Subject: Quick-release clamp for 5 in exhaust joints

Hello,

We service engines whose exhausts come apart for cleaning every few weeks. We need a quick-release V-band clamp for the joints in the 127 mm (5 in) tube, about 50,000 a year, at 9 dollars each or less.

The flanges are already on the pipes. Their rims are 146 mm across and their backs slope to suit a 40 degree groove, at least 7 mm deep. With the faces home, the groove's bottom must measure 149.1 mm across. The faces must be pressed together with 8 kN or more in total.

Our fitters work in gloves and carry a 7/16 in wrench preset to 6 N m. Some grease the threads with anti-seize and some don't, and the clamp has to survive both. It must open and pass over the rims with no piece coming off, because dropped pieces end up in the engine bay. It should last 200 openings. If it ever works slack on the road, it must not fall open.

The clamp sees 350 °C, road salt and constant vibration. Neighbouring pipework leaves 130 mm from the pipe's centreline to the furthest point of the tightened clamp, and 35 mm along the pipe. Please keep it under 350 g, as it hangs on thin tube.

The works that will build it is a general metal shop with cutting, pressing, machining, welding, tube and wire work. It has regular suppliers for castings, forgings, mouldings, heat treatment, plating and catalogue fasteners.

Regards,
Purchasing, engine service division

# The design

**What the wrench and the flanges ask**

1. **Tension.** A 7/16 in wrench fits a 1/4 in nut, so the thread is 1/4-28 UNF. Dry, with a nut factor of 0.2, 6 N m gives 6 / (0.2 × 0.00635) = 4.7 kN. Anti-seize lowers the factor to about 0.14 and raises the pull to 6.8 kN. I rate the clamp at 4.7 kN and treat 6.8 kN as an overload it must survive.

2. **Clamping force.** With 20 degree flanks and friction of 0.2, an evenly tight ring presses the faces with π(cos 20° − 0.2 sin 20°) / (sin 20° + 0.2 cos 20°) = 5.2 times its tension. Friction round the ring leaves about 59 % of that, or 14 kN at 4.7 kN. The 8 kN asked for needs about 2.6 kN.

**Getting over the rim**

3. **Three stiff segments on a thin band.** A groove 7.5 mm deep has feet 136 mm across, and they must pass a 146 mm rim. Two segments of about 175 degrees would each swing 17 degrees about a single gap, opening the ends by some 85 mm. Three segments of 114 degrees need 12 degrees at each of two gaps. Their feet then pass 148 mm with the ends only about 47 mm further apart. The two gaps are 4 degrees and the opening is 10.

4. **The band is the only spring.** It is half-hard 301 strip, 22 × 1 mm, rolled to a radius of 110 mm and held at 77.5 mm when latched. The bending stress is 193,000 × 0.5 × (1/77.5 − 1/110) = 370 MPa. Tension adds about 220 MPa at a weld dent, against a yield of 760 MPa in unwelded strip. Welding softens the strip locally, so the yield left beside the dents must be measured before release.

5. **Retainer gauge.** The retainers are 1.5 mm quarter-hard 301, bent to a hat section with 1.5 mm inside radii. The three weigh about 144 g. In 2 mm sheet they would add 48 g and use up the whole mass limit.

**Quick, but with real tension**

6. **A screw, not a toggle lever.** At 2.6 kN the band stretches less than 0.3 mm, so a fixed-stroke toggle would need setting to each pair of flanges. A screw takes up whatever is there.

7. **A swinging T-bolt under a latch.** An ordinary T-bolt clamp opens wide only when its nut is removed. Here the bolt swings on a trunnion in one band loop, and a latch on the other loop hooks over its head. The nuts stay on.

8. **Travel.** I allow 20 mm. About 11 mm wraps the band's ends onto the ring (an estimate). Drawing the groove from 151 to 149.1 mm takes π × 1.9 = 6 mm, and 3 mm is for stretch and tolerances. The bolt is 82 mm from head axis to tip, which leaves 1.8 mm past the slack locknut for a staked end and fits the 130 mm of room. At full take-up 20 mm of thread remains beyond the nut's seat.

9. **A latch that pulls itself shut.** Its end wall is raked 15 degrees to the bolt, so tension urges the head toward the closed end of the slot. The slot's end stops it on the shank at 17 degrees. With slack nuts, the band's spring supplies the pull, an estimated 10 N.

10. **Stopping the bolt from turning.** The head is a round bar, 7 × 21 mm, so it bears on the wall at any rake. Its diagonal is 22.1 mm and would turn between cheeks 22.6 mm apart. A wrapper of 0.8 mm strip makes it 8.6 × 22 mm, with a diagonal of 23.6 mm, and stops it after about 4 degrees.

**Carrying the pull from loop to loop**

11. **Band loops.** An 11 mm slot lets the trunnion's stem out. Each loop has two straps, so the slotted section still totals 2 × 11 × 1 = 22 mm², the same as the plain band.

12. **Trunnion.** A solid T, turned and cross-drilled, would work but costs machining on every piece. The price points to two identical pressings of 1.5 mm quarter-hard 301, held together by the loop and by a drawn 304 cap. The nut bears on 33.7 mm² of cap, at 139 MPa.

13. **T-bolt.** It is 431 stainless, hardened and tempered to 35 HRC. The thread sees 4700 / 23.5 = 200 MPa. Each arm carries 2350 N about 6.7 mm out, which on a 7 mm bar is at most 470 MPa, against about 800.

14. **Latch and pivot.** The latch is 2 mm half-hard 301. Across the rivet holes it has 30.4 mm², so 155 MPa. A 5.2 mm rivet in double shear sees 111 MPa. A 304 sleeve, 10 mm across and 22.4 mm long, fills the loop and keeps the cheeks off the 22 mm band.

**Making it at 50,000 a year**

- Band: slots and clipped ends are punched in coil, the ends folded, the hoop rolled and the tails spot welded. This needs one width, one gauge and round slot ends.
- Retainers: pressed from strip. The legs open outward, so they leave the die. The apex has a 4.9 mm flat for a 4.5 mm weld.
- Trunnion halves: blanked, pressed, then notched. One die serves both.
- Cap: drawn, restruck to a 0.3 mm inside corner, then pierced.
- T-bolt: turning it from 21 mm bar would cut away nearly nine tenths of the metal. A bar's end is upset and forged instead, then turned, threaded and hardened.
- Wrapper: pierced, bent to a U and closed on the head.
- Latch: blanked along the strip so that the cheek bends cross the grain, then formed and pierced.
- Sleeve: sawn from tube. Rivet: headed from wire.
- Bought: a stainless hex nut and an all-metal, silver-plated locknut. A nylon insert would melt at 350 °C.

**Order of assembly**

1. Put the trunnion halves together, turn them into the open loop with the stem through the slot, then close and weld the loops.
2. Press on the cap.
3. Spot weld the three retainers to the band.
4. Fit the sleeve, latch and rivet, and set the rivet.
5. Slide the wrapper up the shank and close it round the head.
6. With the ring sprung open, pass the bolt through the trunnion. Fit the hex nut, then the locknut, and stake the bolt's end with three punch marks.

**Check against the brief**

- Flange fit: met. The groove is 40 degrees and 7.5 mm deep, and draws to 149.1 mm within the 20 mm of travel; the thread has 20 mm more if the estimate in it is short.
- 8 kN on the faces: 14 kN calculated; to be tested. The grip is weakest opposite the bolt.
- 6 N m, dry or greased: to be tested. At 6.8 kN the thread sees 290 MPa, the arms 680 MPa and the band's surface about 690 MPa. I expect latch and trunnion to keep a set of under 0.1 mm. The retainer's apex comes close to its plastic limit even cold, and 350 °C lowers that limit. If the apex yields in the test, it needs stronger strip or a stiffer section, within the 350 g.
- Opens over the rim with nothing loose: to be tested. The feet pass 148 mm with every piece on. Fully backed off, the locknut ends 67 + 5.6 + 7.6 = 80.2 mm from the head's axis. A bolt of 80.5 mm would end only 0.3 mm past it, with nothing but the locknut's pinched crown to keep a nut from being run off into the engine bay. At 82 mm the bolt has 1.8 mm, or two threads, past the locknut, and that end is staked once both nuts are on. The stake has to hold against a wrench that backs the locknut onto it. With the end staked, worn nuts mean a new clamp.
- Gloved hands: to be tested. The latch's thumb tab is 16 mm wide at its root but only about 4 mm long. If gloves slip off it, it must be lengthened.
- Stays shut when slack: missed. When tight, the rake to the bolt drops to an estimated 8 to 9 degrees, which still tends to pull the latch shut, but friction of 0.2 could hold it short of its seat. Before release the latch needs a spring that stands 350 °C, turns it home and keeps it there, or a slack clamp could open on the road. Still to be worked out are its torque, how much of that it loses at 350 °C, and where it sits and hooks on, with a latch that folds back 200 degrees and 35 − 29.6 = 5.4 mm of width to spare. The thumb will have to overcome that spring. The model doesn't have it.
- 200 openings: to be tested. Cracks beside the spot welds and galling of the plain hex nut on dry threads are the likely ends of life. The locknut's pinch also wears with reuse; its maker must say how many openings it lasts.
- 350 °C, salt and vibration: to be tested. Everything is stainless, but the strengths above are cold values. Still to be worked out are the yield of strip and bolt at 350 °C, and how much of the band's spring and the bolt's tension relaxes there.
- Room: met. The bolt's tip stays within 117 mm of the centreline when tight, and the width over the rivet heads is 29.6 mm.
- Mass: met, about 300 g.
- Price: not costed. The pressed trunnion, shared strip and bought nuts serve it. The forged and hardened T-bolt works against it. The 9 dollars stay open until the pieces are quoted at 50,000 a year.

One risk lies in manufacture. The latch's bend radius equals its thickness, which leaves no margin in half-hard strip, so the bend must be proved on the actual coil.

design.py (build123d, millimetres) builds the pieces and their assembly, and ends with product, the parts list, where each made piece names the folder of its shop programs. Its other words: bodies: what moves as one, the first standing still; joins: how the copies of a body hold; joints: a tree, each at 0 in the pose drawn; after: joints that move first; holds_by: the pair that keeps a setting, or hand, or load; stops: copies that meet at the end of a range; couples: gears, screws, belts and cables; followers: pushed along until they touch; order: each copy with the way it comes from, and how far; show: about six seconds of the product at work; stands: false if it is held, hung or bolted down; set: formed after fitting; part_of: the larger machine; limbs: a latch, tab or flap that bends as part of its piece; yearly: how many are made in a year; spec: the ratings, loads, sizes and flows of such a product; aside: pushed off its place meanwhile.

FILE: design.py
"""Quick-release V-band clamp for the flanges of 127 mm exhaust tube: latched, with its nuts backed off."""

from math import atan2, cos, degrees, radians, sin, sqrt, tan

from build123d import *


# Retainers: the 40 degree groove for V-band flanges of 146 mm (5.75 in); its bottom is 149.1 across when tight
GROOVE_R, GROOVE_DEPTH, GROOVE_ANGLE, APEX_W = 75.5, 7.5, 40, 7
RETAINER_T, RETAINER_W, RETAINER_BEND = 1.5, 19, 1.5
RETAINER_SPAN, RETAINER_GAP = 114, 4  # degrees
FIRST_GAP = 62.5  # degrees from +x

# Band
BAND_T, BAND_W = 1, 22
FREE_R = 110  # as rolled: unlatched the ring springs 55 open, latched it pulls on the bolt's head with 10 N
PIVOT_X, PIVOT_Y = 31, -83.5  # middles of the two loops
LOOP_D, LOOP_OUT = 10.35, 1  # a loop's bore, and how far its middle stands outside the band's line
KINK, KINK_R = 15, 5  # the inner strap turns toward the ring
FLARE, FLARE_R = 28, 15  # the outer strap turns back onto the band
TAIL_END, TAIL_CLIP = 33, 2
LAP_GAP = 0.1  # the welded tail lies flat along the band, with this small gap
SLOT_W, SLOT_REACH = 11, 15  # reach: along each strap, from where it leaves the loop
WELD_D, WELD_DENT = 4.5, 0.1
TAIL_WELDS = [(21, -5), (21, 5), (28.5, 0)]  # behind the loop's middle, and across the band
HOOP_WELDS = [-30, 37, 88, 155, 190, 209]  # degrees from +x, two to a retainer

# T-bolt and nuts: 1/4-28 UNF, 7/16 in across flats
BOLT_D, PITCH, BOLT_L, THREAD_L, BOLT_TIP = 6.35, 25.4 / 28, 82, 55.5, 0.6  # length from the head's axis
STAKE_R, STAKE_AT = 0.6, 2.3  # punch marks in the bolt's end, made once both nuts are on
HEAD_D, HEAD_L, HEAD_END_R, HEAD_FILLET = 7, 21, 1.5, 1  # a solid round cross bar that fills the wrapper
NUT_AF, NUT_H, NUT_CHAMFER = 11.1, 5.6, 0.6
LOCK_HEX_H, LOCK_H, CROWN_D, CROWN_SLIT = 4.5, 7.6, 8.7, 0.5
NUT_TURN = 20  # the hex nut's flats against the locknut's

# Head wrapper
WRAP_T, WRAP_L = 0.8, 22  # too long to turn between the latch's cheeks
WRAP_HOLE_W, WRAP_HOLE_END = 8.4, 1  # the hole ends so far short of the head's axis
WRAP_SEAT_L, WRAP_RELIEF = 18.2, 120  # over this angle its ends are cut back, to clear the latch's bends
WRAP_SEAM = 0.6  # behind the head

# Trunnion and cap
TRUNNION_D, STEM_L, CROTCH_R = 10, 19.5, 1
TRUNNION_T = 1.5
PORT_W, PORT_AT = 7.6, 2  # the notch through which the bolt comes in; it stops 1 short of where the wall beds
PORT_BORE = TRUNNION_D - 2 * TRUNNION_T  # the stem's bore runs on through the notch's lip, clear of the thread
CAP_T, CAP_L, CAP_HOLE, CAP_GRIP = 1.2, 6.5, 6.6, 0.1
CAP_BEND = 0.3  # restruck, so that the nut has a flat seat right over the stem's wall

# Latch, sleeve and rivet
LATCH_T, LATCH_BEND = 2, 2
CHEEK_W, CHEEK_GAP, CHEEK_LEAN, WALL_AT, RAKE = 13, 22.6, 25, 19.5, 15
LATCH_HOLE, LATCH_SLOT_W, SEATED_RAKE = 5.4, 6.8, 17  # the slot ends where it meets the shank at this rake
MOUTH_W, MOUTH_ANGLE = 17, 30  # a V at the slot's mouth leads the shank in, and clears the retainer's back when tight
TAB_W, TAB_L, TAB_ANGLE, TAB_TAPER = 16, 3, 25, 15
SLEEVE_D, SLEEVE_L = 10, 22.4
SLEEVE_WALL = 2.2
RIVET_HEAD_D, RIVET_HEAD_H, RIVET_EDGE = 6.4, 1.5, 0.4
RIVET_D = 5.2

# The band's middle line, from the hoop to a tail
HOOP_R = GROOVE_R + RETAINER_T + BAND_T / 2
LOOP_R, KINK_MID, FLARE_MID = (LOOP_D + BAND_T) / 2, KINK_R + BAND_T / 2, FLARE_R + BAND_T / 2
LOOP_RUN = sqrt(PIVOT_X**2 + PIVOT_Y**2 - (HOOP_R + LOOP_OUT) ** 2)
HOOP_HALF = 90 - degrees(atan2(PIVOT_Y, PIVOT_X) + atan2(LOOP_RUN, HOOP_R + LOOP_OUT))
KINK_RAD, FLARE_RAD = radians(KINK), radians(FLARE)
INNER_L = (LOOP_R * cos(KINK_RAD) - KINK_MID * (1 - cos(KINK_RAD)) - LOOP_OUT) / sin(KINK_RAD)
OUTER_L = (LOOP_R * cos(FLARE_RAD) - FLARE_MID * (1 - cos(FLARE_RAD)) + LOOP_OUT - BAND_T - LAP_GAP) / sin(FLARE_RAD)
LAP_L = LOOP_RUN - (LOOP_R + KINK_MID) * sin(KINK_RAD) - INNER_L * cos(KINK_RAD)
TAIL_L = TAIL_END - (LOOP_R + FLARE_MID) * sin(FLARE_RAD) - OUTER_L * cos(FLARE_RAD)
LOOP_ANGLE = 180 + KINK + FLARE
BAND_END = [  # length and turn of lap, kink, inner strap, loop, outer strap, flare and tail
    (LAP_L, 0), (KINK_MID * KINK_RAD, -KINK), (INNER_L, 0), (LOOP_R * radians(LOOP_ANGLE), LOOP_ANGLE),
    (OUTER_L, 0), (FLARE_MID * FLARE_RAD, -FLARE), (TAIL_L, 0)]
RETAINER_PITCH = RETAINER_SPAN + RETAINER_GAP

# The latch's wall, along it from the foot of the rivet's perpendicular
CHEEK_ROOT = WALL_AT - LATCH_BEND
WALL_L = CHEEK_W / cos(radians(CHEEK_LEAN))
WALL_NEAR = WALL_L / 2 - CHEEK_ROOT * tan(radians(CHEEK_LEAN))
WALL_FAR = WALL_NEAR - WALL_L
LATCH_SLOT_DEPTH = WALL_NEAR + (WALL_AT + LATCH_T) * tan(radians(SEATED_RAKE)) + BOLT_D / 2 / cos(radians(SEATED_RAKE))
MOUTH_DEPTH = MOUTH_W / 2 * tan(radians(MOUTH_ANGLE))
GRIP = CHEEK_GAP + 2 * LATCH_T

# Places
WRAP_R = HEAD_D / 2 + WRAP_T
MID_Z = GRIP / 2 + RIVET_HEAD_H
HEAD_X = PIVOT_X - (WALL_AT - WRAP_R) / cos(radians(RAKE))
CAP_X = -PIVOT_X - STEM_L - CAP_T
TIP_Z = -BOLT_L
ON_BASE = (Align.CENTER, Align.CENTER, Align.MIN)


def on_band(edge, at, z=0):
    """The plane that touches the band's middle line at a point: x runs along the band, y across it."""
    return Plane(edge @ at + (0, 0, z), x_dir=edge % at, z_dir=(edge % at).cross(Vector(0, 0, 1)))


def make_band(runs=BAND_END):
    """A hoop with a slotted loop at each end; the first gap lies on +x. Other runs give it before its loops are closed."""
    with BuildPart() as band:
        with BuildSketch():
            with BuildLine():
                path = [CenterArc((0, 0), HOOP_R, 90, -HOOP_HALF)]
                for length, turn in runs:
                    at, way = path[-1] @ 1, path[-1] % 1
                    path.append(JernArc(at, way, length / radians(abs(turn)), turn) if turn else PolarLine(at, length, direction=way))
                inner, loop, outer, flare, tail = path[-5:]
            trace(line_width=BAND_T)
        extrude(amount=BAND_W / 2, both=True)
        chamfer(band.edges().filter_by(lambda e: abs(e.length - BAND_T) < 1e-3).sort_by_distance(tail @ 1)[:2], TAIL_CLIP)
        # the slot: square through the loop, with a round end in each strap
        straight = SLOT_REACH - SLOT_W / 2
        start, end = 1 - straight / INNER_L, (straight - OUTER_L) / flare.length
        with BuildSketch():
            with BuildLine():
                add([inner.edge().trim(start, 1), loop, outer, flare.edge().trim(0, end)])
            trace(line_width=1.2 * BAND_T)
        extrude(amount=SLOT_W / 2, both=True, mode=Mode.SUBTRACT)
        with Locations(on_band(inner, start), on_band(flare, end).offset(0.4 * BAND_T)):
            Cylinder(SLOT_W / 2, 2 * BAND_T, mode=Mode.SUBTRACT)
        if runs == BAND_END:  # spot welds: a nugget across the lap, and the electrode's dent
            spots = [on_band(tail, 1 - (TAIL_END - behind) / TAIL_L, z) for behind, z in TAIL_WELDS]
            with Locations(*[spot.offset(-(BAND_T + LAP_GAP) / 2) for spot in spots]):
                Cylinder(WELD_D / 2, BAND_T)
            with Locations(*[spot.offset(BAND_T / 2) for spot in spots]):
                Cylinder(WELD_D / 2, 2 * WELD_DENT, mode=Mode.SUBTRACT)
        mirror(about=Plane.YZ)
        if runs == BAND_END:  # dents of the welds that hold the retainers
            with Locations(*[Rot(0, 0, angle) * Location(Plane.YZ.offset(HOOP_R + BAND_T / 2)) for angle in HOOP_WELDS]):
                Cylinder(WELD_D / 2, 2 * WELD_DENT, mode=Mode.SUBTRACT)
    return Part([band.solid().moved(Rot(0, 0, -FIRST_GAP))])


def make_retainer(span=RETAINER_SPAN, width=RETAINER_W):
    """An arc of hat section about z, its middle on +x."""
    apex_r, foot_r = GROOVE_R + RETAINER_T / 2, GROOVE_R - GROOVE_DEPTH + RETAINER_T / 2
    apex = APEX_W / 2 + RETAINER_T / 2 * tan(radians(45 - GROOVE_ANGLE / 4))
    side = [(apex_r, apex), (foot_r, apex + GROOVE_DEPTH * tan(radians(GROOVE_ANGLE / 2))), (foot_r, width / 2)]
    with BuildPart() as retainer:
        with BuildSketch(Plane.XZ.rotated((0, 0, -span / 2))):
            with BuildLine():
                FilletPolyline(*[(r, -z) for r, z in side[::-1]], *side, radius=RETAINER_BEND + RETAINER_T / 2)
            trace(line_width=RETAINER_T)
        revolve(axis=Axis.Z, revolution_arc=span)
    return retainer.part


def half_tee(radius, stem=STEM_L, arm=BAND_W / 2):
    """Half of a solid T of round arms, standing on z = 0: the stem along -x, the cross arm along y."""
    with BuildPart() as tee:
        with BuildSketch():
            Rectangle(2 * radius, 2 * arm)
            Rectangle(stem, 2 * radius, align=(Align.MAX, Align.CENTER))
            fillet(vertices().group_by(Axis.X)[1].sort_by_distance((0, 0))[:2], TRUNNION_D / 2 + CROTCH_R - radius)
        extrude(amount=radius)
        crown = tee.edges().group_by(Axis.Z)[-1]
        fillet(crown - crown.group_by(Axis.X)[0] - crown.group_by(Axis.Y)[0] - crown.group_by(Axis.Y)[-1], radius - 0.02)
    return tee.part


def stem_nose():
    """The corner that is coined off the stem's end, so that it beds in the cap."""
    with BuildPart() as corner:
        with BuildSketch():
            with Locations((-STEM_L + CAP_BEND, TRUNNION_D / 2 - CAP_BEND)):
                Rectangle(TRUNNION_D, TRUNNION_D, align=(Align.MAX, Align.MIN))
                Circle(CAP_BEND + 0.02, mode=Mode.SUBTRACT)
        revolve(axis=Axis.X)
    return corner.part


def make_trunnion_half():
    outside, inside, nose = half_tee(TRUNNION_D / 2), half_tee(TRUNNION_D / 2 - TRUNNION_T), stem_nose()
    with BuildPart() as half:
        add(outside)
        add([inside, nose], mode=Mode.SUBTRACT)
        with BuildSketch():
            with Locations((PORT_AT + PORT_W, 0)):
                SlotOverall(2 * PORT_W, PORT_W)
        extrude(amount=TRUNNION_D, mode=Mode.SUBTRACT)
        with BuildSketch(Plane.YZ):
            Circle(PORT_BORE / 2)
        extrude(amount=TRUNNION_D, mode=Mode.SUBTRACT)
    return half.part


def make_cap():
    with BuildPart() as cap:
        Cylinder((TRUNNION_D - CAP_GRIP) / 2 + CAP_T, CAP_L, align=ON_BASE)
        fillet(cap.edges().group_by(Axis.Z)[0], CAP_BEND + CAP_T)
        offset(amount=-CAP_T, openings=cap.faces().sort_by(Axis.Z)[-1])
        Hole(CAP_HOLE / 2)
    return cap.part


def make_t_bolt():
    """The head's middle is the origin, its arms lie along x, the shank points to -z."""
    with BuildPart() as bolt:
        Cylinder(HEAD_D / 2, HEAD_L, rotation=(0, 90, 180))
        fillet(bolt.edges().filter_by(GeomType.CIRCLE), HEAD_END_R)
        Cylinder(BOLT_D / 2, BOLT_L, align=(Align.CENTER, Align.CENTER, Align.MAX))
        fillet(bolt.edges().filter_by(GeomType.BSPLINE), HEAD_FILLET)
        chamfer(bolt.edges().group_by(Axis.Z)[0], BOLT_TIP)
        with Locations(*[Rot(0, 0, angle) * Pos(STAKE_AT, 0, -BOLT_L) for angle in (30, 150, 270)]):  # stake
            Sphere(STAKE_R, mode=Mode.SUBTRACT)
    return bolt.part


def make_wrapper(closed=True):
    """Lies as the bolt does. Before it is closed round the head it is a U."""
    mid = WRAP_R - WRAP_T / 2
    lip = 90 - degrees(WRAP_SEAM / 2 / mid)
    with BuildPart() as wrapper:
        with BuildSketch(Plane.YZ):
            with BuildLine():
                back = CenterArc((0, 0), mid, -90, 90 + lip * closed)
                if not closed:
                    PolarLine(back @ 1, mid * radians(lip), 90)
                mirror(about=Plane.YZ)
            trace(line_width=WRAP_T)
        extrude(amount=WRAP_L / 2, both=True)
        with BuildSketch(Plane.XZ):  # hole for the shank
            with Locations((0, -WRAP_R)):
                Ellipse(WRAP_HOLE_W / 2, WRAP_R - WRAP_HOLE_END)
        extrude(amount=WRAP_R, both=True, mode=Mode.SUBTRACT)
        with BuildSketch(Plane.YZ.offset(WRAP_SEAT_L / 2), Plane.YZ.offset(-WRAP_SEAT_L / 2 - WRAP_L)):  # reliefs
            side = WRAP_L * tan(radians(WRAP_RELIEF / 2))
            Polygon((0, 0), (-side, -WRAP_L), (side, -WRAP_L), align=None)
        extrude(amount=WRAP_L, mode=Mode.SUBTRACT)
    return wrapper.part


def make_latch():
    """The rivet's axis is z; the wall stands at -x, with its slot open to +y."""
    with BuildPart() as latch:
        with BuildSketch(Plane.XZ.offset(-WALL_NEAR)):  # wall, with its two bends
            with Locations((-WALL_AT - LATCH_T, 0)):
                RectangleRounded(WALL_AT, GRIP, LATCH_BEND + LATCH_T, align=(Align.MIN, Align.CENTER))
            with Locations((-WALL_AT, 0)):
                RectangleRounded(WALL_AT, CHEEK_GAP, LATCH_BEND, align=(Align.MIN, Align.CENTER), mode=Mode.SUBTRACT)
            split(bisect_by=Plane.YZ.offset(-CHEEK_ROOT), keep=Keep.BOTTOM)
        extrude(amount=WALL_L)
        with BuildSketch(Plane.XY.offset(CHEEK_GAP / 2), Plane.XY.offset(-GRIP / 2)):  # cheeks
            with Locations(Rot(0, 0, CHEEK_LEAN)):
                Rectangle(2 * WALL_AT, CHEEK_W, align=(Align.MAX, Align.CENTER))
            Circle(CHEEK_W / 2)
            split(bisect_by=Plane.YZ.offset(-CHEEK_ROOT))
            Circle(LATCH_HOLE / 2, mode=Mode.SUBTRACT)
        extrude(amount=LATCH_T)
        with BuildSketch():  # thumb tab
            with BuildLine():
                root = JernArc((-WALL_AT - LATCH_T / 2, WALL_FAR), (0, -1), LATCH_BEND + LATCH_T / 2, -TAB_ANGLE)
                tab = PolarLine(root @ 1, TAB_L, direction=root % 1)
            trace(line_width=LATCH_T)
        extrude(amount=TAB_W / 2, both=True)
        with BuildSketch(Plane.YZ):  # its sides taper
            with Locations((WALL_FAR, TAB_W / 2)):
                Polygon((0, 0), (-2 * TAB_L, 0), (-2 * TAB_L, -2 * TAB_L * tan(radians(TAB_TAPER))), align=None)
            mirror(about=Plane.XZ)
        extrude(amount=2 * WALL_AT, both=True, mode=Mode.SUBTRACT)
        with BuildSketch(Plane.YZ.offset(-WALL_AT)):  # slot for the shank, and its mouth
            with Locations((WALL_NEAR, 0)):
                SlotOverall(2 * LATCH_SLOT_DEPTH, LATCH_SLOT_W)
                Polygon((MOUTH_DEPTH, 0), (0, MOUTH_W / 2), (-MOUTH_DEPTH, 0), (0, -MOUTH_W / 2), align=None)
        extrude(amount=-LATCH_T, mode=Mode.SUBTRACT)
    return latch.part


def make_sleeve():
    with BuildPart() as sleeve:
        Cylinder(SLEEVE_D / 2, SLEEVE_L)
        Hole(SLEEVE_D / 2 - SLEEVE_WALL)
    return sleeve.part


def make_rivet():
    with BuildPart() as rivet:
        Cylinder(RIVET_D / 2, GRIP)
        with Locations((0, 0, (GRIP + RIVET_HEAD_H) / 2), (0, 0, -(GRIP + RIVET_HEAD_H) / 2)):
            Cylinder(RIVET_HEAD_D / 2, RIVET_HEAD_H)
        rims = rivet.edges().group_by(Axis.Z)
        fillet(rims[0] + rims[-1], RIVET_EDGE)
    return rivet.part


def make_nut(height=NUT_H):
    corner = NUT_AF / sqrt(3)
    with BuildPart() as nut:
        Cylinder(corner + 0.01, height, align=ON_BASE)
        chamfer(nut.edges().filter_by(GeomType.CIRCLE), NUT_CHAMFER)
        with BuildSketch():
            RegularPolygon(corner, 6)
        extrude(amount=height, mode=Mode.INTERSECT)
        Hole(BOLT_D / 2)
    return nut.part


def make_locknut():
    hexagon = make_nut(LOCK_HEX_H)
    with BuildPart() as nut:
        add(hexagon)
        with BuildSketch(Plane.XY.offset(LOCK_HEX_H)):
            Circle(CROWN_D / 2)
        extrude(amount=LOCK_H - LOCK_HEX_H)
        fillet(nut.edges().group_by(Axis.Z)[-1], NUT_CHAMFER)
        Hole(BOLT_D / 2)
        with BuildSketch(Plane.XY.offset(LOCK_HEX_H)):
            with PolarLocations(CROWN_D / 2, 6):
                Rectangle(CROWN_D / 2, CROWN_SLIT)
        extrude(amount=LOCK_H, mode=Mode.SUBTRACT)
    return nut.part


TRUNNION, PIVOT, CAP = [-PIVOT_X, PIVOT_Y, MID_Z], [PIVOT_X, PIVOT_Y, MID_Z], [CAP_X, PIVOT_Y, MID_Z]

if __name__ == "__main__":
    retainer, half = make_retainer(), make_trunnion_half()
    ring, head = Location((0, 0, MID_Z), (0, 0, FIRST_GAP)), Location((HEAD_X, PIVOT_Y, MID_Z), (0, 90, 0))
    assembly = Compound(children=[
        ring * make_band(),  # Band-1
        *[ring * Rot(0, 0, (i - 0.5) * RETAINER_PITCH) * retainer for i in range(3)],  # Retainer
        *[Location(TRUNNION, (side, 0, 0)) * half for side in (90, -90)],  # Trunnion half
        Location(CAP, (0, 90, 0)) * make_cap(),  # Trunnion cap-1
        head * make_t_bolt(),  # T-bolt-1
        head * make_wrapper(),  # Head wrapper-1
        Location(PIVOT, (0, 0, -RAKE)) * make_latch(),  # Latch-1
        Location(PIVOT) * make_sleeve(),  # Pivot sleeve-1
        Location(PIVOT) * make_rivet(),  # Rivet-1
        Location(CAP, (0, -90, NUT_TURN)) * make_nut(),  # Hex nut-1
        Pos(-NUT_H, 0, 0) * Location(CAP, (0, -90, 0)) * make_locknut(),  # Locknut-1
    ])

STEEL = {"material": "stainless steel 304", "finish": "stainless steel"}
HARD_STRIP = {**STEEL, "material": "stainless spring steel 301"}  # half hard (yield 760 MPa), not full spring temper
FORMING_STRIP = HARD_STRIP  # 301 quarter hard (ASTM A666: yield 515 MPa, 25 % elongation, bends at one thickness), not full spring temper
UP, DOWN, ALONG, BACK = [0, 0, 1], [0, 0, -1], [1, 0, 0], [-1, 0, 0]
GAPS = [[HOOP_R * cos(radians(a)), HOOP_R * sin(radians(a)), MID_Z] for a in (FIRST_GAP, FIRST_GAP + RETAINER_PITCH)]
# Tightening first wraps the band's ends onto the ring, until the trunnion, the sleeve and the bolt's round head bed on the third retainer's back.
# The latch then stands clear of it, and is still seated.
TAKE_UP = 20  # of the bolt: 11 bed the loops, 6 bring the groove to the flanges, 3 are for stretch and tolerances; the ring's ends stay 4 apart
RING_TAKE_UP = 9
TIGHT, RING_TIGHT = 360 * TAKE_UP / PITCH, 360 * RING_TAKE_UP / PITCH
LATCH_SEATED, LATCH_OPEN, LATCH_BACK = RAKE - SEATED_RAKE, 130, 199.5  # on the shank, clear of the head, folded back on the band
SWING_IN, SWING_OUT = -4.4, 24.5  # the bolt's head meets a retainer; the cap meets the band
CLOSE, SPREAD = -2.3, 12  # degrees at each of the two gaps; spread, the feet pass a rim of 148
DRAWN = {"spread": CLOSE, "swing": 4, "latch": -1.3}  # where the tightened nut has drawn the other joints


def thread(male, start, end):
    return [{"male": male, "d": BOLT_D, "pitch": PITCH, "from": [0, 0, start], "to": [0, 0, end]}]


product = {
    "name": "Quick-release V-band clamp, 5.75 in",
    "yearly": 50000,
    "part_of": "exhaust system",
    "stands": False,
    "pieces": {
        "Band": {"folder": "band", **HARD_STRIP, "set": True},
        "Retainer": {"folder": "retainer", **FORMING_STRIP},
        "Trunnion half": {"folder": "trunnion_half", **FORMING_STRIP},
        "Trunnion cap": {"folder": "trunnion_cap", **STEEL},
        "T-bolt": {"folder": "t_bolt", "material": "stainless steel 420", "finish": "#808084 stainless steel", "threads": thread(True, TIP_Z, TIP_Z + THREAD_L)},  # 431
        "Head wrapper": {"folder": "head_wrapper", **HARD_STRIP, "set": True},
        "Latch": {"folder": "latch", **HARD_STRIP},  # half hard takes its 90 degree bends at one thickness, across the grain (ASTM A666)
        "Pivot sleeve": {"folder": "pivot_sleeve", **STEEL},
        "Rivet": {"folder": "rivet", **STEEL, "set": True},  # of cold-drawn wire
        "Hex nut": {"bought": "hex nut 1/4-28 UNF", **STEEL, "grams": 3, "threads": thread(False, 0, NUT_H)},
        "Locknut": {"bought": "all-metal slotted locknut 1/4-28 UNF, silver plated", **STEEL, "finish": "#d8c896 steel", "grams": 3, "threads": thread(False, 0, LOCK_H)},
    },
    "bodies": {
        "ring": ["Band-1", "Retainer-1", "Retainer-2", "Retainer-3"],
        "trunnion": ["Trunnion half-1", "Trunnion half-2", "Trunnion cap-1"],
        "bolt": ["T-bolt-1", "Head wrapper-1"],
        "nut": ["Hex nut-1"],
        "locknut": ["Locknut-1"],
        "latch": ["Latch-1", "Pivot sleeve-1", "Rivet-1"],
    },
    "joins": [
        *[[f"Retainer-{i}", "Band-1", "weld"] for i in (1, 2, 3)],  # spot welds through the apex, not a seam
        *[[f"Trunnion half-{i}", "Trunnion cap-1", "press"] for i in (1, 2)],  # one fit over both halves, which the nut's load only seats further
        ["Head wrapper-1", "T-bolt-1", "crimp"],
        ["Rivet-1", "Latch-1", "stake"],
    ],

    "limbs": [  # the band bends along the strip between two retainers' welds, not about one line
        {"name": "close", "of": "Band-1", "box": [[-70, -90, -BAND_W], [80, 0, BAND_W]], "at": GAPS[0], "axis": UP, "range": [CLOSE, SPREAD], "with": ["Retainer-1"]},
        {"name": "spread", "of": "Band-1", "box": [[-100, -20, -BAND_W], [HOOP_R * cos(radians(RETAINER_PITCH)), 80, BAND_W]], "at": GAPS[1], "axis": DOWN, "range": [CLOSE, SPREAD], "with": ["Retainer-3"], "after": {"latch": LATCH_OPEN}},
    ],

    "joints": [
        {"name": "swing", "type": "hinge", "on": "spread", "moves": "trunnion", "at": TRUNNION, "axis": DOWN, "range": [SWING_IN, SWING_OUT], "holds_by": "hand", "after": {"latch": LATCH_OPEN}},
        {"name": "draw", "type": "slide", "on": "trunnion", "moves": "bolt", "at": TRUNNION, "axis": ALONG, "range": [-TAKE_UP, 0]},  # unlatched, the bolt also turns and slides freely
        # the nut is a screw on the bolt, whose staked end keeps both nuts on; tension keeps it on the cap, and draws the other joints along as it turns
        {"name": "nut", "type": "hinge", "on": "trunnion", "moves": "nut", "at": CAP, "axis": ALONG, "range": [0, TIGHT], "after": {"latch": LATCH_OPEN}},
        {"name": "lock", "type": "screw", "pitch": PITCH, "on": "bolt", "moves": "locknut", "at": CAP, "axis": ALONG, "range": [0, TIGHT], "after": {"latch": LATCH_OPEN, "nut": TIGHT}},  # it jams on the nut; its crown is pinched onto the thread
        {"name": "latch", "type": "hinge", "on": "close", "moves": "latch", "at": PIVOT, "axis": UP, "range": [LATCH_SEATED, LATCH_BACK], "holds_by": "hand"},
    ],
    "stops": [
        {"joint": "latch", "at": LATCH_SEATED, "between": ["Latch-1", "T-bolt-1"]},  # tension on the raked wall draws the latch down to here
        {"joint": "latch", "at": LATCH_BACK, "between": ["Latch-1", "close"]},
        {"joint": "swing", "at": SWING_IN, "between": ["Head wrapper-1", "Retainer-3"]},
        {"joint": "swing", "at": SWING_OUT, "between": ["Trunnion cap-1", "spread"]},
    ],
    "couples": [{"follows": "draw", "drive": "nut", "ratio": -PITCH / 360, "between": ["T-bolt-1", "Hex nut-1"]}],
    "followers": [{"joint": "close", "between": ["Latch-1", "Head wrapper-1"], "toward": 1}],  # the band's spring keeps the latch on the head, and opens the ring when the latch is lifted
    "order": [
        {"put": ["Trunnion half-1"]},
        {"put": ["Trunnion half-2"], "from": [0, 1, 0], "travel": 10},
        {"put": ["Band-1"], "path": [[30, -8, 0], [0, 0, 30]]},  # the trunnion is turned through the slot into the open loop, which is then closed and welded
        {"put": ["Trunnion cap-1"], "from": BACK, "travel": 15},
        {"put": ["Retainer-1", "Retainer-2", "Retainer-3"], "from": UP, "travel": 30},
        {"put": ["Pivot sleeve-1"], "from": UP, "travel": 30},
        {"put": ["Latch-1"], "from": [-sin(radians(RAKE)), -cos(radians(RAKE)), 0], "travel": 30},
        {"put": ["Rivet-1"], "from": UP, "travel": 35},
        {"group": "bolt", "steps": [{"put": ["T-bolt-1"]}, {"put": ["Head wrapper-1"], "from": BACK, "travel": 90}]},
        {"put": ["@bolt"], "path": [[44, 0, 0], [0, -30, 0]], "aside": dict.fromkeys(["close", "Retainer-1", "Latch-1", "Pivot sleeve-1", "Rivet-1"], [65, 0, 0])},  # with the ring sprung open
        {"put": ["Hex nut-1"], "from": BACK, "travel": 20},
        {"put": ["Locknut-1"], "from": BACK, "travel": 15},  # then the bolt's end is staked
    ],
    "spec": {
        "grams": 300,
        "work": [{"drive": "nut", "by": "arm", "out": "draw", "travel": TAKE_UP, "newtons": 4700}],
        "loads": [{"joint": "nut", "newton_metres": 6}],  # dry; with anti-seize it pulls up to 6800 N, which latch and trunnion bear as an overload
    },
    "show": [
        {"move": {**DRAWN, "nut": RING_TIGHT}, "seconds": 1.6},
        {"move": {"lock": RING_TIGHT}, "seconds": 0.6},
        {"move": {"lock": 0}, "seconds": 0.6},
        {"move": {**dict.fromkeys(DRAWN, 0), "nut": 0}, "seconds": 1.2},
        {"move": {"latch": LATCH_OPEN}, "seconds": 1},
        {"move": {"swing": SWING_OUT, "spread": SPREAD}, "seconds": 1},
    ],
}
